**Remote-controlled rescue buoy**

**Who and why**
- Coastguards, fire services and beach authorities need to reach a swimmer in trouble without sending a second person into the water.
- A rescuer throws in this battery-driven lifebuoy, steers it by radio to the casualty and drives both back.
- Purchase is by tender. Every line below must be shown to be met, and stations do their own repairs.

**Targets**
- Fits a vehicle rack 1,100 x 800 x 250 mm. One person carries it: 17 kg at most.
- Brings home two floating people who hold on, 10 kg each.
- Stays afloat in the sea under 320 N from a casualty who climbs on.
- At least 3 m/s empty.
- 1,800 W of drive power at 22.2 V nominal for 0.45 h.
- Radio reach 800 m. It stops if the link is lost.
- Works whichever face lands upward.
- Unladen, it stays afloat with a holed hull.

**Environment and safety**
- Sea water up to 25 °C, sun, sand. It may start from a vehicle at 45 °C.
- IP68.
- Children's fingers must not reach the blades (ISO 13857).

**Must fit**
- The stations' charger: one M12 T-coded plug with two 7 A outputs for 22.2 V lithium packs. Full in four hours.
- 10 mm floating rope, at the bow and along both sides.
- Station hand tools, for changing a motor or a battery.

**Volume, cost and making**
- 600 a year.
- Mid-priced: tenders score purchase price and upkeep together.
- We assemble, wire and test in house, and have machining, sheet metal and welding. Regular suppliers cover castings, composites, plastics and rubber moulding, extrusions, textiles, printed parts, surface treatment and electronics.

## Design

**What the water asks for**

The hard case is the tow home. A casualty's weight at the front lifts the stern, and jets that suck air do not pull. The buoy must therefore float deep at the tail, yet hold 320 N in reserve. I take 170 N of thrust and 2.8 N m of peak torque per drive as structural loads, and 20 g on the batteries when the buoy lands.

**A horseshoe, not a board**

A closed board filling the 1,100 x 800 mm limit is simple, but at 15 kg it draws only 15 / (1,025 x 0.88) = 17 mm. No useful jet stays under water there. A horseshoe has far less waterplane and sinks deeper, and a swimmer can get into its arch. I make it 1,000 x 724 x 220 mm, with about 390 to 420 mm between the legs.

The legs narrow to a waist 190 mm high near station 440 (millimetres aft of the bow), which lets the buoy float deep. They rise again to about 220 mm farther aft to hold the tail up. These two needs oppose each other, and I put the tow home first.

Two grips, 19 x 22 mm with 34 mm of hand room behind, sit near station 255. Seven 22 mm holes take the rope.

**Two jets and no rudder**

One central jet of the same disc loading needs a rotor of 1.41 x 116 = 164 mm. It would sit in the gap where the casualty's legs trail, and would need a steering actuator with its own seal. Two jets, 279 mm either side of the centre line, steer by speed difference: 150 N on one side gives 150 x 0.279 = 42 N m. With the other face up, the control board only has to swap their throttles.

**Matching impeller and motor**

A 900 W motor at 80 per cent efficiency and 4,500 rpm gives 720 / 471 = 1.5 N m. I estimate that a 116 mm, three-blade impeller of 50 mm pitch takes 1.2 to 1.6 N m at that speed, so no gearbox is needed. Its pitch speed is 75 rev/s x 0.05 = 3.75 m/s, above the speed target. A full pack would overdrive it, so the controller holds the motor to 41 A and allows 80 A for 2 s only.

Thrust should be about 150 N a side at rest. It goes through the motor's 608 bearings. A quarter of the usual static rating of one, 0.25 x 1,370 = 340 N, may act axially. Full reverse could stand the buoy on its tail, so astern speed is set to a third.

**Keeping fingers out and water in**

Each jet housing has 32 intake slots. They narrow to 5.1 mm at most and end over 20 mm ahead of the blades. At the outlet, hoops leave 7 mm gaps about 42 mm behind the blades. Five fixed vanes carry the hoops and take out swirl.

Turned tube would need 1,200 x 32 = 38,400 milled slots a year. I mould the housing in PA6-GF30 with four side slides, and the slot walls lean to suit each slide's draw.

**A seamless hull with machined openings**

Thermoformed halves would put a welded seam round the edge that takes the knocks. Rotational moulding gives one closed HDPE shell, 3 mm thick, from a tool that 600 a year can pay for. It asks for 2 degrees of draft and generous radii, and its wall is too uneven to seal on.

So the leg ends and the hatch are sawn open, and turned HDPE rings are hot-plate welded over them. Each weld rib melts into traps until a cold land stops on the hull. The rings carry stainless inserts, because bare threads in polyethylene would creep.

Glued labels peel off polyethylene, so the marking is moulded in: graphics laid in the mould before it is filled fuse with both faces. Arrows on the bow and legs point to the grips, and a picture beside each grip shows a lone person holding both.

**Batteries as ballast**

Drive current is 1,800 / 22.2 = 81 A. One 6S pack of 20 Ah in each leg halves that and keeps the power leads short. One bow battery was the alternative. Moving 4.6 kg from station 550 to 220 shifts the centre of mass 4.6 x 330 / 14.7 = 103 mm forward and lifts the jets.

At 41 A a pack of 15 milliohm makes 41² x 0.015 = 25 W. A gap pad, an extruded tray, two heat pipes and a foot lead this to the wet aluminium bulkhead, at an estimated 1.1 W/K. That is a rise of 23 K, or 48 °C in 25 °C water.

Closed-cell foam fills each leg from station 500 aft. It beds the aft two thirds of the pack and floats a holed hull.

**One drive unit per leg**

The bulkhead carries motor, speed controller, tray and pack. Two O-rings seal it in the 100 mm bore of the welded ring. The motor stands in a turned bracket, and a spoked ring steadies its aft end and backs the intake bars. Bulkhead, bracket and steady ring are turned 6061, anodised, with zinc anodes on the bulkhead. At 1,200 each a year, turning needs no casting tools.

The impellers are investment cast in A356. Their drive pins stand out differently, so neither fits the other side's shaft.

**Control and cables**

The board sits in a box that hangs under a hatch in one face, and the receiver is screwed to the outside of the box's floor. One aerial points to each face. Signal leads run through the hollow bow and down a groove in each leg's foam, with slack for service. Phase leads are 6 mm² and leave through glands. A rotary switch enables both packs. It must be turned, so a landing cannot work it.

Motors, controllers, packs, receiver, switch, socket and vent are bought.

**Assembly and service**

Foam is poured first, then the rings are welded and the drive units slide in from astern. Impellers and housings follow, and the hatch closes last. For service the housing, impeller and steady ring come off and the bulkhead screws come out. With the anodes removed, their M5 screws jack the bulkhead 14 mm, past both O-rings. The unit then draws out with its battery.

**Check against the brief**

- Size: met, 1,000 x 724 x 220 mm in 1,100 x 800 x 250 mm.
- Mass: met on estimate, under 17 kg. Buoys of this size suggest 13 kg, but the parts add up to about 14.7 kg, which I use for flotation.
- Two people at 10 kg each: missed as drawn. It carries them afloat, but about a quarter of the intake slots are then in the air and the impellers draw some. The tow is the weakest point and is to be tested. With one person's weight shared by both grips, ducts and blades should stay under water. On one grip alone the buoy heels about 19 degrees, and the jet on the high side draws air, so the marking asks a lone person to hold both. For two people the grips must move aft until every slot stays under water, and the rope holes just behind must make way. How far has to be worked out, and checked for up-ending, with one grip alone too.
- 320 N afloat: not shown. An estimated 46.6 litres gives 46.6 x 1.025 - 14.7 = 33 kg, or 324 N, which 0.5 kg more mass would undo. To be tested, and the hull enlarged if it falls short. It is not a platform: 10 kg on top of the legs aft of station 410, or more than 4 kg on the aft rope holes, up-ends it. More volume there would lift the jets, even on the empty buoy, and the tow comes first. The marking on both faces therefore sends hands to the grips. Where the 320 N may act is still to be asked of the buyer; if aft, the legs must be reshaped.
- 3 m/s: to be tested. I expect 50 N a side at 3.3 m/s. The hull's drag has to be worked out.
- 1,800 W for 0.45 h: the time is not shown, as 20 Ah / 41 A = 0.49 h takes the full rated charge. A pack 8 per cent short of that misses, so larger packs or an age limit must be worked out. The power is met on paper in steady running at 22.2 V, where the 41 A limit gives 2 x 41 x 22.2 = 1,820 W, about 1 per cent over the motors' rating. A limit of 40 A would just miss it, with 2 x 40 x 22.2 = 1,776 W. A run in water must show that the impellers draw this much and that the motors bear it for 0.45 h.
- Heat: met on estimate with new packs, at 48 °C against the usual 60 °C limit for discharge. An aged pack of twice the resistance may reach 59 °C, so the resistance at which packs are replaced must be set.
- Radio: the receiver is rated for 1 km. Reach at sea and the stop on lost link are to be tested.
- Either face up: met by the layout, to be tested for trim.
- Holed: about 3 kg in reserve by estimate, so it floats but no longer carries anyone. To be tested.
- IP68: bought fittings are rated. The hull is to be leak tested, at a depth to be agreed with the buyer.
- Sun and sand: open. The plastics need UV-stabilised grades, and the motor seals a run in sandy water.
- Strength: thrust, torque and the 20 g have yet to be worked through to the inserts, and a throw tested.
- ISO 13857: met for children from three years. Slots up to 6 mm wide need 20 mm to the blades, and gaps up to 8 mm need 40 mm.
- Charging: 20 / 7 = 2.9 h, which leaves 1.1 h for the final taper. That is to be timed. The socket matches.
- Rope: met, 10 mm in 22 mm holes.
- Hand tools: met for motor and battery, with hex keys and spanners.
- Cost: not costed. The moulds for 600 a year are the main risk. Price and upkeep must be worked out before they are ordered.

The model that follows does not yet have the new grips. They must be settled before the hull mould is ordered, with the rope holes behind them, because they shape it.

design.py (build123d, millimetres) builds the pieces and their assembly, and ends with product, the parts list, where each made piece names the folder of its shop programs. Its other words: bodies: what moves as one, the first standing still; joins: how the copies of a body hold; joints: a tree, each at 0 in the pose drawn; holds_by: the pair that keeps a setting, or hand, or load; flexible: thin and springy; cables: drawn only; order: each copy with the way it comes from, and how far; show: about six seconds of the product at work; set: formed after fitting; in_place: wound, tied or threaded where it sits; carries: the load of its use; yearly: how many are made in a year; spec: the ratings, loads, sizes and flows of such a product; drives: what moves each axis; tools: tool points with their payload. Part 1 of 2:

FILE: design.py
"""Remote-controlled rescue buoy: a horseshoe hull with a ducted impeller at the end of each leg."""
import copy
import functools
import math

from build123d import *

# A station is a distance aft of the bow tip (y = -station). Heights count from the mid-plane, where the hull's mould parts.

# ---- Hull
HALF_HEIGHT = 110  # at the ridge and at the aft line holes, on which it stands ashore; the slim waist between them lets it float deep
HULL_WALL = 3
HULL_DRAFT = 2
FAIRING = 0.08  # modelling tolerance of free-form faces
LEG_X = 279
COLLAR_STATION, COLLAR_D = 770, 137
# Upright sections from the centre line to the leg's end: inner edge and outer edge (x, station), height,
# distance of the crest from the inner edge, and fullness in per cent of inner side, outer side and deck (55 is round).
HULL_ROWS = [
    ((0, 327), (0, 0), HALF_HEIGHT, 76, 68, 74, 72),
    ((46, 332), (85, 15), HALF_HEIGHT, 76, 68, 74, 72),
    ((98, 350), (184, 80), 109, 74, 70, 74, 72),
    ((143, 380), (277, 200), 105, 70, 68, 66, 58),
    ((177, 419), (331, 319), 97, 64, 62, 56, 48),
    ((194, 462), (356, 420), 95, 62, 58, 54, 48),
    ((196, 518), (362, 506), 99, 68, 60, 58, 56),
    ((198, 592), (361, 592), 106, 74, 68, 68, 66),
    ((204, 680), (355, 680), 108, 74, 74, 74, 72),
    ((LEG_X - COLLAR_D / 2, COLLAR_STATION), (LEG_X + COLLAR_D / 2, COLLAR_STATION), COLLAR_D / 2, COLLAR_D / 2, 55, 55, 55),
]
# The trough beside the ridge: station, x and height of its floor, radius.
TROUGH_ROWS = [(-30, 6, 38, 58), (30, 76, 49, 76), (90, 132, 65, 90), (150, 149, 72, 86), (210, 156, 71, 86),
               (270, 161, 68, 87), (330, 166, 62, 86), (390, 171, 57, 82), (450, 174, 59, 82), (510, 176, 81, 82)]
CREASE_R = 8
LINE_HOLES = [(0, 23, 90), (204, 135, 38), (326, 382, 13), (337, 632, -4)]
LINE_HOLE_D, LUG_T, RIM_R, MOUTH_R = 22, 20.4, 3, 2
RIM_FILL, END_FILL, MOUTH_FILL, GRIP_FLARE = 2.1, 1.8, 2.4, 1.1  # the melt rounds off the corners inside
GRIP_ROOTS = [(255.7, 187.7, 9.1), (313.5, 305.4, 9.7)]  # x, station and radius of the room behind each end of a grip
RECESS_R, RECESS_OUT, RECESS_FLOOR_R, RECESS_DRAFT = 39, 25, 4, 2
HAND_SLOT = (265, 255, 24)  # x, station, lean
HAND_SLOT_L, HAND_SLOT_W, HAND_SLOT_R, HAND_SLOT_BOW, HAND_SLOT_MOUTH = 138, 34, 11, 10, 104
GRIP_ROWS = [(-76, 3, 27, 13), (-40, 13, 33, 11), (0, 17, 36, 11), (40, 13, 35, 11), (76, 3, 35, 13)]  # along the slot, inner and outer side, half height
LEG_OPENING_D, HATCH_OPENING_D = 105, 98  # sizes of hole saws; a ring is welded over each, so no seal or screw bears on the moulded wall
COLLAR_SCREW_STATION, COLLAR_SCREW_ANGLES = 785, (60, 120, 240, 300)
HATCH_STATION, HATCH_SEAT = 222, -71  # the service hatch lies in the lower face
WELL_D, WELL_FLOOR_R, WELL_RIM_R, WELL_DRAFT = 140, 3, 6, 3  # a casualty lies on the well's rim when this face is up
WELD_PLAY, COLLAR_LEAD = 0.6, 2  # of a ring's pilot in its opening, and the lead-in of the collar
WELD_RIB, BURN_OFF, FLASH_TRAP = 3, 1.5, (2.5, 1.5)  # a rib on each ring melts into a trap on either side, until the cold land outside them stops on the hull

# ---- Foam: it fills the end of each leg round the pack; the rest of the hull is hollow and dry
FOAM_STATION, POCKET_PLAY, FUNNEL = 500, 0.5, (10, 35)  # the level to which it rises; the funnel's ends behind the pack
GROOVE_X, GROOVE_Y, GROOVE_W, GROOVE_H, GROOVE_R = 28.5, 27, 10, 16, 4  # for the signal leads, inboard of the pack

# ---- Threads: ISO metric, coarse but for the M12 x 1.5
PITCH = {3: 0.5, 4: 0.7, 5: 0.8, 10: 1.5, 12: 1.5}
CLEAR = {3: 3.4, 4: 4.5, 5: 5.5}
THREAD_DEPTH = {3: 7, 4: 7.1, 5: 9.5}
SINK_HEAD, SINK_BELOW = 2.24, 0.2  # ISO 10642: head diameter over thread, and how far the head lies under the face
INSERTS = {4: (6.5, 0.75, 8, 5.9), 5: (8, 1, 10, 7.2)}  # self-tapping inserts: outside thread, its pitch, length, hole in polyethylene
EDGE = 0.5

# ---- Jet housing. Pieces of a jet unit have z aft along the axis and y up.
TAIL_STATION, DUCT_STATION, DUCT_D, HOUSING_WALL = 1000, 920, 124.6, 3
DUCT_DRAFT = 0.6  # the duct averages 124
COLLAR_BORE, COLLAR_END_BORE, COLLAR_DEPTH = 130, 129.4, 37
SLOT_FROM, SLOT_TO, SLOT_W, SLOT_PITCH, SLOT_DRAFT = 818, 918, 7, 10, 2
BAR_ANGLES = range(0, 360, 90)  # wide bars; the mould's four slides draw along them
SLIDE_SPANS = (70, 110, 70, 110)
SLOT_LEANS = {10: 32, 20: 32, 30: 32, 40: 42, 50: 52}  # of a slot's wall, by its angle from the slide's way; the widest throat is 5.1
KEY_ANGLES, KEYWAY_W, KEY_PLAY, KEY_NOSE, KEY_DRAFT = (0, 180), 4, 0.5, 3, 0.5  # ribs inside the side bars clock the housing on the insert ring, and the steady ring in the housing
COLLAR_KEY, STEADY_KEY = (63, 783, 845), (60.1, 852, 920)  # radius of the crest, stations of nose and run-out
KEY_W = KEYWAY_W - KEY_PLAY
RING_SCREW_ANGLES = (90, 270)
OUTLET_D = 109
VANE_STATION, VANE_COUNT, VANE_T, VANE_RING_NOSE, VANE_PLAY = 977, 5, (1.8, 2.8), 1.5, 0.1
GUARD_RADII, GUARD_L, GUARD_T, GUARD_OUT = (19.5, 28.5, 37.5, 46.5), 8, (1.5, 2), 2.5  # hoops 7 apart, over 40 behind the blades: ISO 13857 for children's fingers
VANE_SETBACK, VANE_ROOT_R = 2, 1
VANE_L = TAIL_STATION - HOUSING_WALL - VANE_STATION

# ---- Leg end
RING_FACE, RING_BORE, RING_D, RING_KEYWAY_L = 801, 100, 129, 20
RING_STATION = COLLAR_STATION - HULL_WALL
PLUG_CORD, PLUG_GROOVE, PLUG_PLAY = 3.5, (4.6, 2.5), 0.4  # an ISO 3601 radial gland, squeezed 23 per cent, and 15 at 60 C; fitted with silicone grease
PLUG_SEAL_STATIONS = (789, 795.5)
SEAL_LEAD = (1.2, 3.3)  # radial and axial size of the 20 degree lead-in for the O-rings
FLANGE_SCREW_R, FLANGE_SCREW_ANGLES, DOWEL_ANGLE, DOWEL_L, DOWEL_IN = 57, range(30, 360, 60), 15, 20, 10
PIN_D, PIN_ROOM = 3, 3.6  # an ISO 8752 spring pin, and the hole or slot that takes its free end
DRY_FACE, WET_FACE, BULKHEAD_FLANGE_T, BULKHEAD_FLANGE_D, CUP_D = 781, 792, 6, 124, 88
JACK_R, ANODE_D, ANODE_L = 55, 14, 15  # two M5 holes in the flange hold zinc anodes; without these, their screws jack the bulkhead 14 out, past both O-rings
PILOT_D, PILOT_DEPTH, PILOT_L, SLIP = 58, 5, 2, 0.1
LEAD_R, LEAD_ANGLES, LEAD_D, LEAD_HOLE = 21, (205, 270, 335), 5, 6.5  # phase leads, 6 mm2
GLAND_D, GLAND_TL, GLAND_S, GLAND_H, GLAND_HEX = 12, 7, 15, 21, 4.6  # nylon gland M12 x 1.5

# ---- Drive
MOTOR_D, MOTOR_END = 60, 880
MOTOR_STATION, MOTOR_CAN_D, MOTOR_SCREW_R, MOTOR_SHAFT_D, MOTOR_SHAFT_L, MOTOR_FLAT, MOTOR_SHAFT_TIP = 808, 61, 15, 8, 26, 3.2, 0.8
MOTOR_L = MOTOR_END - MOTOR_STATION
BEARING_D, BEARING_W, BEARING_PLACES, MOTOR_SEAL_PLACE, STATOR_D, MAGNET_D = 22, 7, (7, 56), 65, 55, 28  # bearings 608
BRACKET_D, BRACKET_END = 68, 830
BRACKET_FLANGE_D, BRACKET_T, BRACKET_HOLLOW_D, BRACKET_SCREW_R, DRAIN_D = 86, 4, 53, 38.5, 5
DIAGONALS = range(45, 360, 90)
STEADY_STATION, STEADY_T = 855, 9
STEADY_D, STEADY_RIM, STEADY_HUB_D, STEADY_BORE, SPOKE_W, WINDOW_R = 122.8, 3, 67, MOTOR_D + SLIP, 7, 6
HUB_D = 22
SHAFT_STATION, SHAFT_END, SET_SCREW_PLACES = 881, 974, (9, 17)
SHAFT_BORE_L = MOTOR_END + MOTOR_SHAFT_L - SHAFT_STATION  # the bore's floor takes the thrust
IMPELLER_STATION, IMPELLER_L, IMPELLER_BORE, SEAT_PLAY, NUT_D, RELIEF = 935, 24, 12, 0.04, 10, (7.8, 3)  # the blades begin 20 behind the intake slots
PIN_L, PIN_PLACE, PIN_SLOT_DEPTH, PIN_SHIFT = 16, 3, 5, 3  # the port pin stands out on one side only and the starboard pin on both, so neither impeller fits the other's shaft
IMPELLER_D, BLADES, BLADE_PITCH, BLADE_EDGE, BLADE_CORNER_R, BLADE_ROOT_R, BLADE_TURN = 116, 3, 50, 1, 10, 1, 8  # sized to the motor's rated torque
BLADE_ROWS = [(6, 16, 6.4), (13, 24, 5.4), (22, 30, 4.4), (34, 35, 3.4), (47, 38, 2.5), (60, 38, 1.8)]  # distance from the axis, width seen from astern, axial thickness

# ---- Supply
# Each pack stands on edge, so that it passes inside the line holes. It lies far enough aft to keep the ducts under water with a casualty on the grips.
PACK_W, PACK_H, PACK_L, PACK_R, PACK_STATION = 50, 78, 260, 8, 420
PACK_END = PACK_STATION + PACK_L
TRAY_FLOOR, TRAY_T, TRAY_EDGE_R, TRAY_SETBACK = -35, 2, 0.5, 1  # height of the tray's top; it ends short of the bulkhead
PIPE_D, PIPE_L, PIPE_X, PIPE_PLAY, CHANNEL_WALL, CHANNEL_MOUTH = 8, 350, 9, 0.2, 1.5, 5.5  # two heat pipes, glued into channels under the tray
PIPE_Y = TRAY_FLOOR - CHANNEL_WALL - (PIPE_D + PIPE_PLAY) / 2
CHANNEL_R = (PIPE_D + PIPE_PLAY) / 2 + CHANNEL_WALL
FOOT_W, FOOT_H, FOOT_L, FOOT_R, FOOT_NOTCH, FOOT_SCREW, FOOT_HOLE_PLACES = 66, 15, 34, 1.5, (20, 10.5), (28, 8.5), (9, 27)  # the notch clears the lowest gland
TRAY_SCREW_X = 19.5
STOP_T, STOP_BEND_R, STOP_L, STOP_H, STOP_SCREW, STOP_SETTING = 3, 3, 26, 24, 17, 3
STOP_BEND = STOP_BEND_R + STOP_T
TRAY_STATION, TRAY_END = PACK_STATION - STOP_L, DRY_FACE - TRAY_SETBACK
PAD_T, PAD_SQUEEZE, PAD_W, PAD_L, PAD_R = 1, 0.2, PACK_W - 2 * PACK_R, PACK_L - 10, 4
PACK_Y = TRAY_FLOOR + PAD_T - PAD_SQUEEZE + PACK_H / 2
STRAP_W, STRAP_T, STRAP_INSET = 50, 1, 25
STRAP_STATIONS = (PACK_STATION + STRAP_INSET, PACK_END - STRAP_INSET - STRAP_W)
ESC_Y, ESC_PLATE, ESC_BODY, ESC_SCREW_X = 17, (64, 30, 3), (48, 30, 21), 28
PHASE_Y, POWER_Y, POWER_X, ESC_SIGNAL = 22, 8, 9.5, (-9.5, 27)  # terminals of the speed controller
XT90, XT90_PITCH, PACK_PLUG, SIGNAL_PLUG, BULLET, PLUG_IN, PLUG_TIGHT = (21, 10, 22), 11, (11, 8, 14), (9, 5, 13), (6, 16), 6, 0.03
XT90_AT, PACK_SOCKET = (0, 4), (0, 24)  # both in the pack's aft face, above the stop

# ---- Hatch and electronics. Their pieces have z pointing out of the hatch, from the floor of its O-ring's gland.
HATCH_D, HATCH_BORE, HATCH_RING_T, HATCH_SCREW_R, HATCH_SCREW_COUNT = 133, 92, 13, 59.5, 6
HATCH_CORD, SEAL_W, SEAL_T = 3, 4, 2.3  # an ISO 3601 face gland inside the screws, squeezed 23 per cent; the box's flange is its inner wall
LIMITER_D, LIMITER_BORE = 6, 4.3  # sleeves through the cover, on which the screws go tight
BOX_DEPTH, BOX_WALL, BOX_FLANGE_D, BOX_PLAY, BOX_DRAFT, BOX_CORNER_R = 63, 2, 102, 0.3, 1.5, 1
BOSS_D, BOSS_H, BOSS_PILOT = 6, 9, 2.3
COVER_T, COVER_TOP, COVER_RIM, COVER_RIM_T, COVER_LIP, COVER_RIB_T = 3, 13, 11, 2.4, 4, 1.8
BOARD_D, BOARD_W, BOARD_T = 82, 58, 1.6
BOARD_SCREWS = [(x, y) for x in (-27, 27) for y in (-21, 21)]
BOARD_Z = BOX_WALL + BOSS_H - BOX_DEPTH
BOARD_SOCKETS = {"pack": (17, -9), "controller": (35, 0), "receiver": (15, 13), "switch": (-3, 24), "charge": (0, -23)}  # the first two on both sides
PLUG_HOLE_D = 14  # passes the board's plugs: Micro-Fit 2 x 2, 12.8 over its corners, and XH of four poles, 13.6
GROMMET_X, GROMMET_Y, GROMMET_BORE, GROMMET_D, GROMMET_LIP = 9.5, -31.5, 10, 18, 2  # one for each leg, slit to go over the leads
BUNDLE_D, TIE_W, TIE_T, TIE_HEAD = 7.5, 2.5, 1, (5, 3.6, 4.7)  # a tie behind each grommet takes the pull off the board
FLOOR_WAYS = {"pack": (GROMMET_X - 1.5, GROMMET_Y), "controller": (GROMMET_X + 2.25, GROMMET_Y), "receiver": (18, 32)}
RECEIVER_HOLE = (18, 28)
RECEIVER, RECEIVER_Y, RECEIVER_SCREWS = (22, 40, 12), 20, [(0, 6), (0, 24)]
AERIAL_D, AERIAL_HOLE_D, AERIAL_Y, AERIAL_L = 7, 8, 35, (70, 105)  # they end just under the cover and under the ridge
SWITCH_AT, SWITCH_D, SWITCH_HEAD, SWITCH_DEPTH, SWITCH_TAB_L, SWITCH_TAB_X = (0, -18), 19, (25, 3), 30, 7, 4.75
SWITCH_FLATS, SWITCH_THREAD_L = 17, 16  # two flats on its thread key it in a double-D hole
KNOB_D, KNOB_SPINDLE, KNOB_BAR, SWITCH_TURN = 16, 6, (5, 7), 90  # it turns, so neither a landing on the water nor a hand pressed on it switches off
SOCKET_AT, SOCKET_D, SOCKET_FLANGE, SOCKET_TAIL, SOCKET_CUP, SOCKET_PIN = (-18, 12), 16, 22, 15, 4, 1.95  # IEC 61076-2-111 M12 T
NEST_H, NEST_WALL = 3, 1.8  # a hexagonal wall on the cover holds the socket's flange against the torque of cap and plug
VENT_AT, VENT_D = (18, 12), 12
PANEL_PLAY, FLAT_PLAY = 0.3, 0.2
PANEL_CORD, PANEL_GLAND = 1.5, (2, 1.15)  # an O-ring under the head of switch and socket, squeezed 23 per cent
PANEL_NUT = (6, 5)  # across flats over the thread, and height

UP = (Align.CENTER, Align.CENTER, Align.MIN)
DOWN = (Align.CENTER, Align.CENTER, Align.MAX)


def tan(angle):
    return math.tan(math.radians(angle))


def polar(radius, angle):
    return radius * math.cos(math.radians(angle)), radius * math.sin(math.radians(angle))


def both_sides(shape):
    return [shape, shape.mirror(Plane.YZ)]


def both_faces(shapes):
    return [*shapes, *(s.mirror(Plane.XY) for s in shapes)]


def radial(radius, angle, z):
    """A place on a round face about the z axis, its own z pointing outward."""
    return Rot(0, 0, angle) * Location((radius, 0, z), (0, 90, 0))


def facing_aft(points, z):
    return [Pos(x, y, z) for x, y in points]


def facing_forward(points, z):
    return [Location((x, y, z), (180, 0, 0)) for x, y in points]


def turned(*points):
    """A solid of revolution about z, from (radius, z) corners."""
    with BuildPart() as body:
        with BuildSketch(Plane.XZ):
            Polygon(*points, align=None)
        revolve(axis=Axis.Z)
    return body.part


def tap_drill(size):
    return round(size - PITCH[size], 2)


def drill_depth(size, thread):
    return thread + 1.6 * PITCH[size]


def drill_point(d):
    return d / 2 / tan(59)


def blind(d, depth):
    return turned((0, 1), (d / 2, 1), (d / 2, -depth), (0, -depth - drill_point(d)))


def tapped(size):
    """A blind tapped hole, down from z = 0."""
    thread, core = THREAD_DEPTH[size], tap_drill(size)
    deep = drill_depth(size, thread)
    return turned((0, 1), (size / 2, 1), (size / 2, -thread), (core / 2, -thread), (core / 2, -deep), (0, -deep - drill_point(core)))


def insert_depth(size):
    return INSERTS[size][2] + 1.5


def insert_hole(size):
    return blind(INSERTS[size][3], insert_depth(size))


def groove(radius, z, width, depth):
    return [(radius, z - width / 2), (radius - depth, z - width / 2), (radius - depth, z + width / 2), (radius, z + width / 2)]


def housing_r(station):
    """The outside radius of a jet housing."""
    if station > DUCT_STATION:
        return DUCT_D / 2 - (station - DUCT_STATION) * tan(DUCT_DRAFT)
    return (COLLAR_D + (DUCT_D - COLLAR_D) * (station - COLLAR_STATION) / (DUCT_STATION - COLLAR_STATION)) / 2


HATCH_SCREWS = [polar(HATCH_SCREW_R, (k + 0.5) * 360 / HATCH_SCREW_COUNT) for k in range(HATCH_SCREW_COUNT)]
FLANGE_SCREWS = [polar(FLANGE_SCREW_R, a) for a in FLANGE_SCREW_ANGLES]
DOWEL = polar(FLANGE_SCREW_R, DOWEL_ANGLE)
BRACKET_SCREWS = [polar(BRACKET_SCREW_R, a) for a in BAR_ANGLES]
MOTOR_SCREWS = [polar(MOTOR_SCREW_R, a) for a in DIAGONALS]
LEADS = [polar(LEAD_R, a) for a in LEAD_ANGLES]
FOOT_SCREWS = [(hand * FOOT_SCREW[0], TRAY_FLOOR + FOOT_SCREW[1]) for hand in (-1, 1)]
JACK_SCREWS = [polar(JACK_R, a) for a in KEY_ANGLES]
ESC_SCREWS = [(hand * ESC_SCREW_X, ESC_Y) for hand in (-1, 1)]
PIPES = [(hand * PIPE_X, PIPE_Y) for hand in (-1, 1)]
TRAY_SCREWS = [(hand * TRAY_SCREW_X, DRY_FACE - place) for place in FOOT_HOLE_PLACES for hand in (-1, 1)]
STOP_SCREWS = [(hand * TRAY_SCREW_X, station) for station in (PACK_STATION - STOP_SCREW, PACK_END + STOP_SCREW) for hand in (-1, 1)]
GROMMETS = [(hand * GROMMET_X, GROMMET_Y) for hand in (-1, 1)]
STEADY_SCREW_STATION = STEADY_STATION + STEADY_T / 2
HOUSING_SCREWS = [(4, COLLAR_SCREW_STATION, COLLAR_SCREW_ANGLES), (3, STEADY_SCREW_STATION, RING_SCREW_ANGLES)]


# ---- Hull
def arch(row, hand):
    """Points over the upper half of a hull section, from its inner edge to its outer edge."""
    (x0, s0), (x1, s1), high, crest, inner, outer, deck = row
    a, b = Vector(hand * x0, -s0), Vector(hand * x1, -s1)
    wide, rise_in, rise_out = (b - a).length, high * inner / 100, high * outer / 100
    at = lambda across, z: a + (b - a) * (across / wide) + Vector(0, 0, z)
    inside = Edge.make_bezier(a, at(tan(HULL_DRAFT) * rise_in, rise_in), at(crest * (1 - inner / 100), high), at(crest, high))
    outside = Edge.make_bezier(at(crest, high), at(crest + (wide - crest) * deck / 100, high), at(wide - tan(HULL_DRAFT) * rise_out, rise_out), b)
    return stepped(inside, 6)[:-1] + stepped(outside, 8)


def stepped(edge, steps):
    """Points at even steps of a curve's parameter, so closer together where it bends."""
    curve = edge.geom_adaptor()
    return [Vector(curve.Value(curve.FirstParameter() + (curve.LastParameter() - curve.FirstParameter()) * k / steps)) for k in range(steps + 1)]


def batten(points):
    return Edge.make_spline(list(points), parameters=list(range(len(points))))


def faired(sections, steps):
    """More sections, on battens laid through the given ones."""
    return list(zip(*(stepped(batten(line), steps * (len(sections) - 1)) for line in zip(*sections))))


def inset(sections, depth):
    """The same net of points, moved square to its surface."""
    ribs, lines = [batten(s).geom_adaptor() for s in sections], [batten(s).geom_adaptor() for s in zip(*sections)]
    return [[p + Vector(ribs[i].DN(j, 1)).cross(Vector(lines[j].DN(i, 1))).normalized() * depth for j, p in enumerate(s)] for i, s in enumerate(sections)]


def one_curve(edges, steps=36):
    """Lines and arcs, faired into a single curve."""
    wire = Wire(edges)
    return batten([wire @ (k / steps) for k in range(steps + 1)])


def lofted(sections):
    return Solid.make_loft([Wire([batten(s), Edge.make_line(s[-1], s[0])]) for s in sections])


def horseshoe(wall):
    """A quarter of the plain body, lofted from the centre line round to the leg's end; with a wall, the room inside it."""
    sections = faired([arch(row, -1) for row in HULL_ROWS[:0:-1]] + [arch(row, 1) for row in HULL_ROWS], 2)
    if wall:
        sections = inset([stepped(batten(s), 21) for s in sections], wall)
        sections[-1] = [Vector(p.X, wall - COLLAR_STATION, p.Z) for p in sections[-1]]
    return lofted([[Vector(s[0].X, s[0].Y), *s[1:-1], Vector(s[-1].X, s[-1].Y)] for s in sections[len(sections) // 2:]])


def trough(wall):
    sections = faired([[Vector(x + u, -station, floor + r + v) for u, v in (polar(r, a) for a in range(180, 361, 18))] for station, x, floor, r in TROUGH_ROWS], 2)
    if wall:
        sections = inset(sections, wall)
    sections[0], sections[-1] = ([Vector(p.X, s[0].Y, p.Z) for p in s] for s in (sections[0], sections[-1]))
    return lofted(sections)


def line_recess(wall):
    with BuildPart() as recess:
        with Locations((RECESS_OUT, 0, LUG_T / 2 - wall)):
            Cone(RECESS_R + wall, RECESS_R + wall + HALF_HEIGHT * tan(RECESS_DRAFT), HALF_HEIGHT, align=UP)
        fillet(recess.edges().sort_by(Axis.Z)[0], RECESS_FLOOR_R + wall)
    return recess.part


def line_hole(wall):
    """With a wall, the sleeve round the hole, which thickens toward the rim at its ends."""
    floor = LUG_T / 2 - wall
    with BuildPart() as hole:
        for z, fill in ((-1, 0), (floor - 1.6, 0), (floor + MOUTH_FILL, MOUTH_FILL)) if wall else ((-1, 0), (LUG_T, 0)):
            with BuildSketch(Plane((fill, 0, z))):
                Circle(LINE_HOLE_D / 2 + wall + z * tan(HULL_DRAFT) + fill)
        loft(ruled=True)
    return hole.part


def hand_slot(wall):
    """The notch for the hand, which the grip bridges; x points out of the rim."""
    back, out = HAND_SLOT_BOW - HAND_SLOT_W / 2, 55
    with BuildSketch() as notch:
        with BuildLine():
            ThreePointArc((back, -HAND_SLOT_L / 2), (-HAND_SLOT_W / 2, 0), (back, HAND_SLOT_L / 2))
            Polyline((back, HAND_SLOT_L / 2), (out, HAND_SLOT_MOUTH / 2), (out, -HAND_SLOT_MOUTH / 2), (back, -HAND_SLOT_L / 2))
        make_face()
        fillet(notch.vertices(), HAND_SLOT_R)
    with BuildPart() as slot:
        for z in (-LUG_T, HALF_HEIGHT + LUG_T):
            with BuildSketch(Plane.XY.offset(z)):
                side = one_curve(notch.wire().offset_2d(wall + z * tan(HULL_DRAFT)).edges().sort_by(Axis.X)[:5])
                make_face([side, Edge.make_line(side @ 1, side @ 0)])
        loft(ruled=True)
    return slot.part


def grip(wall):
    """The upper half of the round bar across a hand slot; with a wall, of its hollow, which flares at both ends."""
    with BuildPart() as bar:
        for along, inner, outer, high in GRIP_ROWS:
            with BuildSketch(Plane.XZ.offset(along)):
                with Locations(((inner + outer) / 2, 0)):
                    Ellipse((outer - inner) / 2 - wall, high - wall)
        loft()
        if wall:
            notch = hand_slot(wall + 0.2)
            tunnel = notch - bar.part
            mouths = [edge for face in tunnel.faces().filter_by(lambda f: f.inner_wires()) for edge in face.inner_wires().edges()]
            add(notch - tunnel.chamfer(GRIP_FLARE, None, mouths), mode=Mode.REPLACE)
        split(bisect_by=Plane.XY)
    return bar.part


def hatch_well(wall):
    deep, r = HALF_HEIGHT / 2, WELL_D / 2 + wall
    with BuildPart() as well:
        with Locations(Location((0, -HATCH_STATION, HATCH_SEAT + wall), (0, 180, 0))):
            Cone(r, r + deep * tan(WELL_DRAFT), deep, align=UP)
        fillet(well.edges().sort_by(Axis.Z)[-1], WELL_FLOOR_R + wall)
    return well.part


def rims(part, cutters):
    """The sharp edges that these cutters have left on a hull quarter, but for those on its planes of symmetry."""
    sides = {}
    for face in part.faces():
        for edge in face.edges():
            sides.setdefault(edge, []).append(face)
    shared = [(edge, edge @ 0.5, faces) for edge, faces in sides.items() if len(faces) == 2]
    sharp = [(edge, p) for edge, p, (a, b) in shared if min(p.X, abs(p.Z)) > 0.1 and a.normal_at(p).get_angle(b.normal_at(p)) > 10]
    return [edge for edge, p in sharp if any(cutter.distance_to(p) < 0.01 for cutter in cutters)]


@functools.cache
def hull_quarters(wall):
    """The upper and the lower starboard quarter of the hull's outside; with a wall, of the room inside it."""
    lugs = [Location((x, -station, 0), (0, 0, way)) for x, station, way in LINE_HOLES]
    slot = Location((HAND_SLOT[0], -HAND_SLOT[1], 0), (0, 0, HAND_SLOT[2]))
    troughs, holes, wells = [trough(wall)], [at * line_hole(wall) for at in lugs], [hatch_well(wall)]
    notches, recesses = [slot * hand_slot(wall)], [at * line_recess(wall) for at in lugs]
    with BuildPart() as upper:
        add(horseshoe(wall))
        add(troughs, mode=Mode.SUBTRACT)
        fillet(rims(upper.part, troughs), CREASE_R - wall)
        add(notches + recesses, mode=Mode.SUBTRACT)
        fillet(rims(upper.part, notches), RIM_FILL if wall else RIM_R)
        for recess in recesses:
            fillet(rims(upper.part, [recess]), RIM_FILL if wall else RIM_R)
        add(holes, mode=Mode.SUBTRACT)
        if not wall:
            fillet(rims(upper.part, holes), MOUTH_R)
        add(slot * grip(wall))
        if wall:
            fillet(upper.faces().sort_by(Axis.Y)[0].edges().sort_by(Axis.Z)[-1], END_FILL)
            add([Pos(x, -station) * Solid.make_sphere(r, angle1=0) for x, station, r in GRIP_ROOTS])
    with BuildPart() as lower:
        add(upper.part.mirror(Plane.XY))
        add(wells, mode=Mode.SUBTRACT)
        fillet(rims(lower.part, wells), WELL_RIM_R - wall)
    return upper.part, lower.part


def skin(quarter):
    """The faces of a quarter, less those on the two planes of symmetry."""
    return [f for f in quarter.faces() if not f.is_planar or min(abs(f.center().X), abs(f.center().Z)) > 0.01]


def toleranced(part):
    """Free-form faces need be no more exact than this, which keeps their meshes small."""
    part = copy.deepcopy(part)
    for face in part.faces().filter_by(lambda f: f.geom_type in (GeomType.BSPLINE, GeomType.TORUS)):
        for shape in (face, *face.edges(), *face.vertices()):
            shape.wrapped.TShape().Tolerance(FAIRING)
    return part


LEGS = [Location((hand * LEG_X, 0, 0), (90, 0, 0)) for hand in (-1, 1)]  # z is the station


def make_hull():
    opening = LEGS[1] * Pos(0, 0, COLLAR_STATION) * Cylinder(LEG_OPENING_D / 2, 4 * HULL_WALL)
    edge = LEG_X + LEG_OPENING_D / 2
    lip = Face.revolve(Edge.make_line((edge, -RING_STATION), (edge, -COLLAR_STATION)), 180, Axis((LEG_X, 0, 0), (0, -1, 0)))
    starboard = [(f - opening).face() if f.is_planar else f for wall in (0, HULL_WALL) for quarter in hull_quarters(wall) for f in skin(quarter)] + both_faces([lip])
    with BuildPart() as hull:
        add(Solid(Shell([f for face in starboard for f in both_sides(face)])))
        with Locations((0, -HATCH_STATION, HATCH_SEAT)):
            Cylinder(HATCH_OPENING_D / 2, 4 * HULL_WALL, mode=Mode.SUBTRACT)
    return toleranced(hull.part)


def leg_end(wall):
    """The starboard leg behind the level of its foam, about its axis, so that z is the station; with a wall, the room inside it."""
    upper = hull_quarters(wall)[0].split(Plane.XZ.offset(FOAM_STATION))
    return LEGS[1].inverse() * Solid(Shell(both_faces(skin(upper))))


def pocket_former(end):
    """The room of the starboard drive unit, as far as this station: a pocket, a groove for its leads, and a funnel that leads the tray in."""
    bundle, (throat, mouth) = pack_bundle(), (PACK_END + behind for behind in FUNNEL)
    with BuildPart() as former:
        with BuildSketch(Plane.XY.offset(FOAM_STATION)):
            offset(bundle, amount=STRAP_T + POCKET_PLAY)
            with Locations((GROOVE_W / 2 - GROOVE_X, GROOVE_Y)):
                RectangleRounded(2 * GROOVE_W, GROOVE_H, GROOVE_R)
        extrude(amount=mouth - FOAM_STATION)
        add(turned((0, throat), (PACK_W / 2, throat), (RING_BORE / 2, mouth), (RING_BORE / 2, end), (0, end)))
    return former.part


def make_starboard_foam():
    """Rigid closed-cell polyurethane of 150 kg/m3, poured into the leg round a former. It beds the pack all round, is keyed by the line hole's recess, and keeps a holed buoy from sinking."""
    with BuildPart() as foam:
        add(leg_end(HULL_WALL))
        add(pocket_former(COLLAR_STATION), mode=Mode.SUBTRACT)
    return foam.part


def make_port_foam():
    with BuildPart() as foam:
        add(make_starboard_foam())
        mirror(about=Plane.YZ, mode=Mode.REPLACE)
    return foam.part


# ---- Jet unit
def intake_slot(angle):
    """One wall is radial; the other follows the slide that forms it."""
    from_slides = [(angle - bar + 180) % 360 - 180 for bar in BAR_ANGLES]
    off = next(a for a, span in zip(from_slides, SLIDE_SPANS) if abs(a) < span / 2)
    middle, slope = (SLOT_FROM + SLOT_TO) / 2, math.degrees(math.atan2(housing_r(SLOT_FROM) - housing_r(SLOT_TO), SLOT_TO - SLOT_FROM))
    face = Plane(radial(housing_r(middle), angle, middle - COLLAR_STATION) * Rot(0, -slope, 0))
    with BuildPart() as slot:
        for depth in (-0.5, HOUSING_WALL + 0.6):
            lean = depth * tan(SLOT_LEANS[abs(off)])
            with BuildSketch(face.offset(-depth)):
                with Locations((0, math.copysign(1, off) * lean / 2)):
                    SlotOverall(SLOT_TO - SLOT_FROM - lean - 2 * depth * tan(slope + 2 * SLOT_DRAFT), SLOT_W - lean)
        loft(ruled=True)
    return slot.part


def housing_bore():
    """The inside of a housing as (radius, station), from collar to outlet."""
    lip = TAIL_STATION - HOUSING_WALL
    seat = COLLAR_STATION + COLLAR_DEPTH
    return [(COLLAR_BORE / 2 + COLLAR_LEAD, COLLAR_STATION), (COLLAR_BORE / 2, COLLAR_STATION + COLLAR_LEAD), (COLLAR_END_BORE / 2, RING_FACE),
            *((housing_r(s) - HOUSING_WALL, s) for s in (seat, DUCT_STATION, lip)), (OUTLET_D / 2, lip), (OUTLET_D / 2 - 0.2, TAIL_STATION)]


def housing_keys():
    """Ribs with a pointed nose, which run out into the cone."""
    with BuildPart() as keys:
        for crest, nose, end in (COLLAR_KEY, STEADY_KEY):
            for station, wide in ((nose, 1), (nose + KEY_NOSE, KEY_W), (end, KEY_W + 2 * (end - nose) * tan(KEY_DRAFT))):
                inner = crest - (station - nose) * tan(KEY_DRAFT)
                with BuildSketch(Plane.XY.offset(station - COLLAR_STATION)):
                    with Locations((inner, 0)):
                        Rectangle(housing_r(station) - 1 - inner, wide, align=(Align.MIN, Align.CENTER))
            loft(ruled=True)
    return [Rot(0, 0, a) * key for a in KEY_ANGLES for key in keys.solids()]


def keyways(crest):
    with BuildSketch() as slots:
        with Locations(*[polar(crest - KEY_PLAY + KEYWAY_W, a) for a in KEY_ANGLES]):
            SlotCenterToCenter(2 * KEYWAY_W, KEYWAY_W)
    return slots.sketch


def housing_moulding():
    outside = [(housing_r(TAIL_STATION - 1) - 1, TAIL_STATION), *((housing_r(s), s) for s in (TAIL_STATION - 1, DUCT_STATION, COLLAR_STATION))]
    with BuildPart() as housing:
        add(turned(*((r, station - COLLAR_STATION) for r, station in housing_bore() + outside)))
        add(housing_keys())
        add([intake_slot(a) for a in range(0, 360, SLOT_PITCH) if a not in BAR_ANGLES], mode=Mode.SUBTRACT)
    return housing.part


def make_jet_housing():
    with BuildPart() as housing:
        add(housing_moulding())
        for size, station, angles in HOUSING_SCREWS:
            r, mouth = CLEAR[size] / 2, SINK_HEAD * size / 2 + SINK_BELOW
            hole = turned((0, 1), (mouth + 1, 1), (r, r - mouth), (r, -2 * HOUSING_WALL), (0, -2 * HOUSING_WALL))
            with Locations(*[radial(housing_r(station), a, station - COLLAR_STATION) for a in angles]):
                add(hole, mode=Mode.SUBTRACT)
    return housing.part


def guard_hoops(out, thickness):
    """The part of the hoops that lies before or behind the vanes' trailing edges, and thins to this."""
    side = [(GUARD_T[1] / 2, 0), (thickness / 2, out)]
    with BuildPart() as hoops:
        with BuildSketch(Plane.XZ):
            with Locations(*[(r, VANE_L) for r in GUARD_RADII]):
                Polygon(*side, *((-x, z) for x, z in side[::-1]), align=None)
        revolve(axis=Axis.Z)
    return hoops.part


def make_vane_ring():
    front, rear = (housing_r(s) - HOUSING_WALL - VANE_PLAY for s in (VANE_STATION, VANE_STATION + VANE_L))
    hub, wall, taper = HUB_D / 2, 2, VANE_L * tan(1)
    with BuildPart() as vane:
        for z, thickness in zip((VANE_SETBACK, VANE_L), VANE_T):
            with BuildSketch(Plane.XY.offset(z)):
                with Locations((hub - 1, 0)):
                    Rectangle(rear - hub + 0.5, thickness, align=(Align.MIN, Align.CENTER))
        loft(ruled=True)
        fillet(vane.edges().group_by(Axis.Z)[0].filter_by(Axis.X), 0.7)
    with BuildPart() as ring:
        add(turned((front - VANE_RING_NOSE, 0), (front, 0), (rear, VANE_L), (OUTLET_D / 2, VANE_L)))
        add(turned((hub - wall, 0), (hub, 0), (hub + taper, VANE_L), (hub - 5, VANE_L), (hub - wall - taper, VANE_L - 1.5)))
        with PolarLocations(0, VANE_COUNT, start_angle=90):
            add(vane.part)
        add(guard_hoops(-GUARD_L, GUARD_T[0]))
        fillet(ring.edges().filter_by(lambda e: e.geom_type in (GeomType.ELLIPSE, GeomType.HYPERBOLA)), VANE_ROOT_R)
        add(guard_hoops(GUARD_OUT, GUARD_T[1] - 2 * GUARD_OUT * tan(2)))
        add(turned((0, VANE_L), (hub + taper, VANE_L), (hub - 4, VANE_L + GUARD_OUT), (0, VANE_L + GUARD_OUT)))
    return ring.part


def blade_z(angle):
    """The height of a blade's middle surface, at this angle from its centre line."""
    return IMPELLER_L / 2 + BLADE_PITCH * angle / 360


def blade_side(x, wide, thick, way):
    """The face or the back of a foil section, which thins to both edges, since the blade drives both ways."""
    return [(u * wide / 2, blade_z(math.degrees(math.atan2(u * wide / 2, x))) + way * (thick - (thick - BLADE_EDGE) * u * u) / 2) for u in (k / 3 for k in range(-3, 4))]


def impeller_casting(shift):
    """Right-handed, with a slot for a pin that lies so far off centre."""
    with BuildPart() as blade:
        for row in BLADE_ROWS:
            face, back = blade_side(*row, 1), blade_side(*row, -1)
            with BuildSketch(Plane.YZ.offset(row[0])):
                make_face([batten(face), Edge.make_line(face[-1], back[-1]), batten(back), Edge.make_line(back[0], face[0])])
        loft()
        with BuildSketch() as plan:
            Circle(IMPELLER_D / 2)
            Rectangle(IMPELLER_D, BLADE_ROWS[-1][1] + 2 * BLADE_EDGE, align=(Align.MIN, Align.CENTER), mode=Mode.INTERSECT)
            fillet(plan.vertices().filter_by(lambda v: v.X > 1 and abs(v.Y) > 1), BLADE_CORNER_R)
        extrude(amount=IMPELLER_L, mode=Mode.INTERSECT)
    with BuildPart() as impeller:
        Cylinder(HUB_D / 2, IMPELLER_L, align=UP)
        with PolarLocations(0, BLADES, start_angle=BLADE_TURN):
            add(blade.part)
        fillet(impeller.edges().filter_by(lambda e: abs(math.hypot((e @ 0.5).X, (e @ 0.5).Y) - HUB_D / 2) < 0.01 and e.geom_type != GeomType.CIRCLE), BLADE_ROOT_R)
        with Locations((shift, 0)):
            Box(PIN_L + 1, PIN_ROOM, 2 * PIN_SLOT_DEPTH, mode=Mode.SUBTRACT)
    return impeller.part


def bored_impeller(shift):
    r = IMPELLER_BORE / 2
    with BuildPart() as impeller:
        add(impeller_casting(shift))
        add(turned((0, 0), (r + EDGE, 0), (r, EDGE), (r, IMPELLER_L), (0, IMPELLER_L)), mode=Mode.SUBTRACT)
    return impeller.part


def make_right_impeller():
    return bored_impeller(0)


def make_left_impeller():
    with BuildPart() as impeller:
        add(bored_impeller(PIN_SHIFT))
        mirror(about=Plane.XZ, mode=Mode.REPLACE)
    return impeller.part


def make_impeller_shaft():
    """Carries the impeller behind the intake: clamped to the flat of the motor's shaft, driving through a cross pin."""
    r, seat, nut, shoulder, end = HUB_D / 2, (IMPELLER_BORE - SEAT_PLAY) / 2, NUT_D / 2, IMPELLER_STATION - SHAFT_STATION, SHAFT_END - SHAFT_STATION
    neck_at = shoulder + IMPELLER_L - 2
    bore, reamed = MOTOR_SHAFT_D / 2, SHAFT_BORE_L - EDGE
    with BuildPart() as shaft:
        add(turned((0, 0), (r - EDGE, 0), (r, EDGE), (r, shoulder - EDGE), (r - EDGE, shoulder), (seat, shoulder), (seat, neck_at - EDGE), (seat - EDGE, neck_at),
                   (RELIEF[0] / 2, neck_at), (RELIEF[0] / 2, neck_at + RELIEF[1]), (nut, neck_at + RELIEF[1]), (nut, end - 1), (nut - 1, end), (0, end)))
        add(turned((0, 0), (bore + EDGE, 0), (bore, EDGE), (bore, reamed), (bore - 0.1, reamed), (bore - 0.1, SHAFT_BORE_L), (0, SHAFT_BORE_L)), mode=Mode.SUBTRACT)
        with Locations(*[radial(0, 90, z) for z in SET_SCREW_PLACES]):
            Cylinder(5 / 2, HUB_D, align=UP, mode=Mode.SUBTRACT)
        with Locations(radial(0, 0, shoulder + PIN_PLACE)):
            Cylinder(PIN_D / 2, HUB_D, mode=Mode.SUBTRACT)
    return shaft.part


def weld_radii(opening):
    """From a ring's pilot outward: the edges of its inner trap, its rib and its outer trap."""
    pilot = (opening - WELD_PLAY) / 2
    return pilot, pilot + FLASH_TRAP[0], pilot + FLASH_TRAP[0] + WELD_RIB, pilot + 2 * FLASH_TRAP[0] + WELD_RIB


def flash_traps(opening, z, welded):
    """The open part of both traps in a welding face at z. The molten rib leaves a bead in each."""
    pilot, inner, outer, land = weld_radii(opening)
    bead = welded * WELD_RIB * BURN_OFF / 2 / FLASH_TRAP[1]
    return [tube(2 * b, 2 * a, z, z + FLASH_TRAP[1]) for a, b in ((pilot, inner - bead), (outer + bead, land))]


def weld_rib(opening, z):
    _, inner, outer, _ = weld_radii(opening)
    return tube(2 * outer, 2 * inner, z - BURN_OFF, z)


def ring_outline():
    """(radius, z) of the insert ring, from its front face: the outside and the bore."""
    pilot, bore, r, end = (LEG_OPENING_D - WELD_PLAY) / 2, RING_BORE / 2, RING_D / 2, RING_FACE - RING_STATION
    return ([(pilot - EDGE, 0), (pilot, EDGE), (pilot, HULL_WALL), (r, HULL_WALL), (r, end - 1), (r - 1, end)],
            [(bore + SEAL_LEAD[0], end), (bore, end - SEAL_LEAD[1]), (bore, EDGE), (bore + EDGE, 0)])


def make_insert_ring(welded=True):
    """Hot-plate welded to the leg's end, in a jig that holds it by its keyways. It gives the bulkhead a turned bore and the collar its spigot.
    Its land stops on the same face of the hull as the collar's rim, and the holes for the collar's inserts are drilled from that face afterwards."""
    outside, bore = ring_outline()
    end, slots = RING_FACE - RING_STATION, keyways(COLLAR_KEY[0])
    m4, m5, dowel = insert_hole(4), insert_hole(5), blind(PIN_D, DOWEL_IN)
    with BuildPart() as ring:
        add(turned(*outside, *bore))
        add(flash_traps(LEG_OPENING_D, HULL_WALL, welded), mode=Mode.SUBTRACT)
        if not welded:
            add(weld_rib(LEG_OPENING_D, HULL_WALL))
        extrude(Plane.XY.offset(end) * slots, amount=-RING_KEYWAY_L, mode=Mode.SUBTRACT)
        with Locations(*[radial(RING_D / 2, a, COLLAR_SCREW_STATION - RING_STATION) for a in COLLAR_SCREW_ANGLES]):
            add(m4, mode=Mode.SUBTRACT)
        with Locations(*facing_aft(FLANGE_SCREWS, end)):
            add(m5, mode=Mode.SUBTRACT)
        with Locations((*DOWEL, end)):
            add(dowel, mode=Mode.SUBTRACT)
    return ring.part


def bulkhead_outline():
    """(radius, z) of the bulkhead, from its dry face: the outside without its grooves, and the wet cup."""
    r, flange, seat, web = (RING_BORE - PLUG_PLAY) / 2, BULKHEAD_FLANGE_D / 2, RING_FACE - DRY_FACE, WET_FACE - DRY_FACE
    end, cup, pilot = seat + BULKHEAD_FLANGE_T, CUP_D / 2, PILOT_D / 2
    return ([(r - SEAL_LEAD[0], 0), (r, SEAL_LEAD[1]), (r, seat), (flange, seat), (flange, end - EDGE), (flange - EDGE, end)],
            [(cup + EDGE, end), (cup, end - EDGE), (cup, web), (pilot + EDGE, web), (pilot, web - EDGE), (pilot, web - PILOT_DEPTH)])


def make_bulkhead():
    outside, cup = bulkhead_outline()
    grooves = [p for station in PLUG_SEAL_STATIONS for p in groove(outside[1][0], station - DRY_FACE, *PLUG_GROOVE)]
    m3, m4 = tapped(3), tapped(4)
    with BuildPart() as bulkhead:
        add(turned((0, 0), *outside[:2], *grooves, *outside[2:], *cup, (0, cup[-1][1])))
        with Locations(*FLANGE_SCREWS):
            Hole(CLEAR[5] / 2)
        with Locations(*JACK_SCREWS):
            Hole(5 / 2)
        with Locations(DOWEL):
            Hole(PIN_ROOM / 2)
        with Locations(*LEADS):
            Hole(GLAND_D / 2)
        with Locations(*facing_aft(BRACKET_SCREWS, WET_FACE - DRY_FACE), *facing_forward(FOOT_SCREWS, 0)):
            add(m4, mode=Mode.SUBTRACT)
        with Locations(*facing_forward(ESC_SCREWS, 0)):
            add(m3, mode=Mode.SUBTRACT)
    return bulkhead.part


def bracket_outline():
    """(radius, z) of the motor bracket, from the face that stands on the bulkhead: the outside, the motor's socket, and the hollow under its floor."""
    pilot, flange, r, socket, hollow = (PILOT_D - SLIP) / 2, BRACKET_FLANGE_D / 2, BRACKET_D / 2, (MOTOR_CAN_D + SLIP) / 2, BRACKET_HOLLOW_D / 2
    end, floor = BRACKET_END - WET_FACE, MOTOR_STATION - WET_FACE
    return ([(pilot - EDGE, -PILOT_L), (pilot, EDGE - PILOT_L), (pilot, 0), (flange - EDGE, 0), (flange, EDGE), (flange, BRACKET_T), (r, BRACKET_T), (r, end - 1), (r - 1, end)],
            [(socket + EDGE, end), (socket, end - EDGE), (socket, floor)], [(hollow, floor - BRACKET_T), (hollow, -PILOT_L)])


def make_motor_bracket():
    outside, socket, hollow = bracket_outline()
    with BuildPart() as bracket:
        add(turned(*outside, *socket, (0, socket[-1][1]), (0, hollow[0][1]), *hollow))
        with Locations(*BRACKET_SCREWS, *MOTOR_SCREWS):
            Hole(CLEAR[4] / 2)
        with Locations(*LEADS):
            Hole(LEAD_HOLE / 2)
        with Locations(*[radial(BRACKET_D / 2, a, 2 * BRACKET_T) for a in DIAGONALS]):
            Cylinder(DRAIN_D / 2, 20, mode=Mode.SUBTRACT)
    return bracket.part


def steady_windows():
    with BuildSketch() as windows:
        Circle(STEADY_D / 2 - STEADY_RIM)
        Circle(STEADY_HUB_D / 2, mode=Mode.SUBTRACT)
        Rectangle(STEADY_D, SPOKE_W, mode=Mode.SUBTRACT)
        Rectangle(SPOKE_W, STEADY_D, mode=Mode.SUBTRACT)
        fillet(windows.vertices(), WINDOW_R)
    return windows.sketch


def make_steady_ring():
    """Slides onto the motor up to its shoulder, centres the housing on it and backs the intake bars."""
    m3, slots = tapped(3), keyways(STEADY_KEY[0])
    with BuildPart() as ring:
        Cylinder(STEADY_D / 2, STEADY_T, align=UP)
        Hole(STEADY_BORE / 2)
        chamfer(ring.edges().filter_by(GeomType.CIRCLE), EDGE)
        extrude(steady_windows(), amount=STEADY_T, mode=Mode.SUBTRACT)
        extrude(slots, amount=STEADY_T, mode=Mode.SUBTRACT)
        with Locations(*[radial(STEADY_D / 2, a, STEADY_T / 2) for a in RING_SCREW_ANGLES]):
            add(m3, mode=Mode.SUBTRACT)
    return ring.part


# ---- Supply
def below(points, y):
    """Places on a level face that looks down, from x and station."""
    return [Location((x, y, station), (90, 0, 0)) for x, station in points]

TRAY_HOLES = [Pos(0, 0, -TRAY_STATION) * place for place in below(STOP_SCREWS + TRAY_SCREWS, TRAY_FLOOR - TRAY_T)]
FOOT_HOLES = [Pos(0, 0, -DRY_FACE) * place for place in below(TRAY_SCREWS, TRAY_FLOOR)]


def tray_section():
    """A floor on two open channels, which grip the heat pipes."""
    with BuildSketch() as section:
        with Locations((0, TRAY_FLOOR)):
            Rectangle(PACK_W, TRAY_T, align=(Align.CENTER, Align.MAX))
        with Locations(*PIPES):
            Circle(CHANNEL_R)
            Rectangle(2 * CHANNEL_R, CHANNEL_R, align=(Align.CENTER, Align.MIN))
            Circle(CHANNEL_R - CHANNEL_WALL, mode=Mode.SUBTRACT)
            Rectangle(CHANNEL_MOUTH, 2 * CHANNEL_R, align=(Align.CENTER, Align.MAX), mode=Mode.SUBTRACT)
        fillet(section.vertices().filter_by(lambda v: abs(v.Y - PIPE_Y) > 1 and (v.Y < TRAY_FLOOR - 1 or abs(v.X) > PACK_W / 2 - 1)), TRAY_EDGE_R)
    return section.sketch


def make_battery_tray():
    """An extruded beam that carries the pack into the leg, and spreads its heat into the heat pipes. Its front end is z = 0."""
    section = tray_section()
    with BuildPart() as tray:
        extrude(section, amount=TRAY_END - TRAY_STATION, dir=(0, 0, 1))
        with Locations(*TRAY_HOLES):
            Hole(CLEAR[4] / 2, 2 * TRAY_T)
    return tray.part


def foot_section():
    with BuildSketch() as section:
        with Locations((0, TRAY_FLOOR)):
            Rectangle(FOOT_W, FOOT_H, align=(Align.CENTER, Align.MIN))
        with Locations((0, TRAY_FLOOR + FOOT_H)):
            Rectangle(*FOOT_NOTCH, align=(Align.CENTER, Align.MAX), mode=Mode.SUBTRACT)
        fillet(section.vertices(), FOOT_R)
    return section.sketch


def make_tray_foot():
    """Holds the tray on the bulkhead, z = 0, and leads the heat into it; both joints are made with thermal paste."""
    section, m4 = foot_section(), tapped(4)
    with BuildPart() as foot:
        extrude(section, amount=FOOT_L, dir=(0, 0, -1))
        with Locations(*FOOT_SCREWS):
            Hole(CLEAR[4] / 2)
        with Locations(*FOOT_HOLES):
            add(m4, mode=Mode.SUBTRACT)
    return foot.part


def pack_bundle():
    """The section of pack and tray, round which the straps lie."""
    x, top, edge, lip, keel = PACK_W / 2, PACK_Y + PACK_H / 2, TRAY_FLOOR - TRAY_T, PIPE_X + PIPE_D / 2, tray_section().bounding_box().min.Y
    with BuildSketch() as bundle:
        Polygon((-x, top), (-x, edge), (-lip, keel), (lip, keel), (x, edge), (x, top), align=None)
        fillet(bundle.vertices().group_by(Axis.Y)[-1], PACK_R)
        fillet(bundle.vertices().filter_by(lambda v: v.Y < TRAY_FLOOR), TRAY_EDGE_R)
    return bundle.sketch


def stop_foot():
    with BuildSketch() as foot:
        with Locations((0, -STOP_L)):
            Rectangle(PACK_W, STOP_L - STOP_BEND, align=(Align.CENTER, Align.MIN))
        fillet(foot.vertices().group_by(Axis.Y)[0], STOP_T)
        with Locations(*[(hand * TRAY_SCREW_X, -STOP_SCREW) for hand in (-1, 1)]):
            SlotCenterToCenter(STOP_SETTING, CLEAR[4], rotation=90, mode=Mode.SUBTRACT)
    return foot.sketch


def make_pack_stop():
    """An angle that is set against each end of the pack, y = 0; the plugs lie above it."""
    foot = stop_foot()
    with BuildPart() as stop:
        with BuildSketch(Plane.YZ):
            with BuildLine():
                Polyline((0, STOP_BEND), (0, STOP_H), (-STOP_T, STOP_H), (-STOP_T, STOP_BEND))
                RadiusArc((-STOP_T, STOP_BEND), (-STOP_BEND, STOP_T), STOP_BEND_R)
                Line((-STOP_BEND, STOP_T), (-STOP_BEND, 0))
                RadiusArc((-STOP_BEND, 0), (0, STOP_BEND), -STOP_BEND)
            make_face()
        extrude(amount=PACK_W / 2, both=True)
        extrude(foot, amount=STOP_T, dir=(0, 0, 1))
    return stop.part


def make_battery_pad():
    """A soft, tacky gap pad of 3 W/m K, which the straps squeeze between pack and tray."""
    with BuildPart() as pad:
        with BuildSketch():
            RectangleRounded(PAD_W, PAD_L, PAD_R)
        extrude(amount=PAD_T)
    return pad.part


# ---- Hatch and electronics
def box_r(z):
    return HATCH_BORE / 2 - BOX_PLAY + z * tan(BOX_DRAFT)


def hatch_ring_outline():
    """(radius, z) of the hatch ring: the outside from its pilot's end, and the bore from its face."""
    pilot, r, bore, gland, seat = (HATCH_OPENING_D - WELD_PLAY) / 2, HATCH_D / 2, HATCH_BORE / 2, BOX_FLANGE_D / 2 + SEAL_W, SEAL_T - HATCH_RING_T
    end = seat - HULL_WALL
    return ([(pilot - EDGE, end), (pilot, end + EDGE), (pilot, seat), (r, seat), (r, SEAL_T - EDGE), (r - EDGE, SEAL_T)],
            [(gland, SEAL_T), (gland, 0), (bore + BOX_CORNER_R, 0), (bore, -BOX_CORNER_R), (bore, end + EDGE), (bore + EDGE, end)])


def make_hatch_ring(welded=True):
    """Hot-plate welded to the floor of the well. It gives the O-ring a turned seat, and the cover's screws blind holes outside it."""
    outside, bore = hatch_ring_outline()
    m4 = insert_hole(4)
    with BuildPart() as ring:
        add(turned(*outside, *bore))
        add(flash_traps(HATCH_OPENING_D, SEAL_T - HATCH_RING_T, welded), mode=Mode.SUBTRACT)
        if not welded:
            add(weld_rib(HATCH_OPENING_D, SEAL_T - HATCH_RING_T))
        with Locations(*facing_aft(HATCH_SCREWS, SEAL_T)):
            add(m4, mode=Mode.SUBTRACT)
    return ring.part


def make_electronics_box():
    """A cup that hangs in the hatch. Its flange lies between the hatch ring and the cover."""
    floor, slant = BOX_WALL - BOX_DEPTH, BOSS_H * tan(0.6)
    boss = turned((BOSS_PILOT / 2 - slant, floor), (BOSS_D / 2 + 2 * slant, floor), (BOSS_D / 2, BOARD_Z), (BOSS_PILOT / 2 + 0.3, BOARD_Z), (BOSS_PILOT / 2, BOARD_Z - 0.3))
    with BuildPart() as box:
        with BuildSketch(Plane.XZ) as profile:
            Polygon((0, -BOX_DEPTH), (box_r(-BOX_DEPTH), -BOX_DEPTH), (box_r(0), 0), (BOX_FLANGE_D / 2, 0), (BOX_FLANGE_D / 2, SEAL_T),
                    (box_r(SEAL_T) - BOX_WALL, SEAL_T), (box_r(floor) - BOX_WALL, floor), (0, floor), align=None)
            for corner in ((box_r(floor) - BOX_WALL, floor), (box_r(0), 0)):
                fillet(profile.vertices().sort_by_distance(corner)[0], BOX_CORNER_R)
            for corner in ((box_r(-BOX_DEPTH), -BOX_DEPTH), (box_r(SEAL_T) - BOX_WALL, SEAL_T)):
                fillet(profile.vertices().sort_by_distance(corner)[0], BOX_CORNER_R + BOX_WALL)
        revolve(axis=Axis.Z)
        with Locations(*GROMMETS, RECEIVER_HOLE):
            Hole(PLUG_HOLE_D / 2)
        with Locations((0, AERIAL_Y)):
            Hole(AERIAL_HOLE_D / 2)
        with Locations(*RECEIVER_SCREWS):
            Hole(CLEAR[3] / 2)
        with Locations(*BOARD_SCREWS):
            add(boss)
    return box.part


def make_service_cover():
    """A flange with a rim and ribs round a raised panel; a lip centres it in the box."""
    r, lip, face = HATCH_D / 2, box_r(SEAL_T) - BOX_WALL - PANEL_PLAY, SEAL_T + COVER_T
    inner, lean = lip - COVER_T, 0.3
    with BuildPart() as rib:
        for z, thickness in ((face - 1, COVER_RIB_T), (COVER_RIM - 1, COVER_RIB_T - lean)):
            with BuildSketch(Plane.XY.offset(z)):
                with Locations((lip - 1, 0)):
                    Rectangle(r - lip, thickness, align=(Align.MIN, Align.CENTER))
        loft(ruled=True)
    with BuildPart() as cover:
        with BuildSketch(Plane.XZ) as profile:
            Polygon((0, COVER_TOP - COVER_T), (inner - lean, COVER_TOP - COVER_T), (inner, SEAL_T - COVER_LIP), (lip - lean, SEAL_T - COVER_LIP), (lip, SEAL_T), (r, SEAL_T),
                    (r - lean, COVER_RIM), (r - COVER_RIM_T, COVER_RIM), (r - COVER_RIM_T - lean, face), (lip, face), (lip - lean, COVER_TOP), (0, COVER_TOP), align=None)
            fillet(profile.vertices().sort_by_distance((inner, COVER_TOP - COVER_T))[0], 1)
            fillet(profile.vertices().sort_by_distance((lip, COVER_TOP))[0], 1 + COVER_T)
        revolve(axis=Axis.Z)
        with PolarLocations(0, HATCH_SCREW_COUNT):
            add(rib.part)
        with Locations(*HATCH_SCREWS):
            Hole(LIMITER_D / 2)
        with BuildSketch(Plane.XY.offset(COVER_TOP)) as nest:
            with Locations(SOCKET_AT):
                RegularPolygon((SOCKET_FLANGE + PANEL_PLAY) / 2 + NEST_WALL, 6, major_radius=False)
                fillet(nest.vertices(), NEST_WALL)
                RegularPolygon((SOCKET_FLANGE + PANEL_PLAY) / 2, 6, major_radius=False, mode=Mode.SUBTRACT)
        extrude(amount=NEST_H)
        with BuildSketch():
            with Locations(SWITCH_AT):
                Circle((SWITCH_D + PANEL_PLAY) / 2)
                Rectangle(SWITCH_FLATS + FLAT_PLAY, 2 * SWITCH_D, mode=Mode.INTERSECT)
        extrude(amount=COVER_TOP, mode=Mode.SUBTRACT)
        for at, d in ((SOCKET_AT, SOCKET_D), (VENT_AT, VENT_D)):
            with Locations(at):
                Hole((d + PANEL_PLAY) / 2)
    return cover.part


def make_control_board():
    with BuildPart() as board:
        with BuildSketch():
            Circle(BOARD_D / 2)
            Rectangle(2 * BOARD_D, BOARD_W, mode=Mode.INTERSECT)
            with Locations(*BOARD_SCREWS):
                Circle(3.2 / 2, mode=Mode.SUBTRACT)
        extrude(amount=BOARD_T)
    return board.part


# ---- Bought units
def tube(d, bore, z0, z1):
    return turned((bore / 2, z0), (d / 2, z0), (d / 2, z1), (bore / 2, z1))


def hexagon(across, z0, z1, bore=0):
    with BuildPart() as prism:
        with BuildSketch(Plane.XY.offset(z0)):
            RegularPolygon(across / 2, 6, major_radius=False)
            if bore:
                Circle(bore / 2, mode=Mode.SUBTRACT)
        extrude(amount=z1 - z0)
    return prism.part


MOTOR_ROOM = (BEARING_PLACES[0] + BEARING_W, BEARING_PLACES[1])
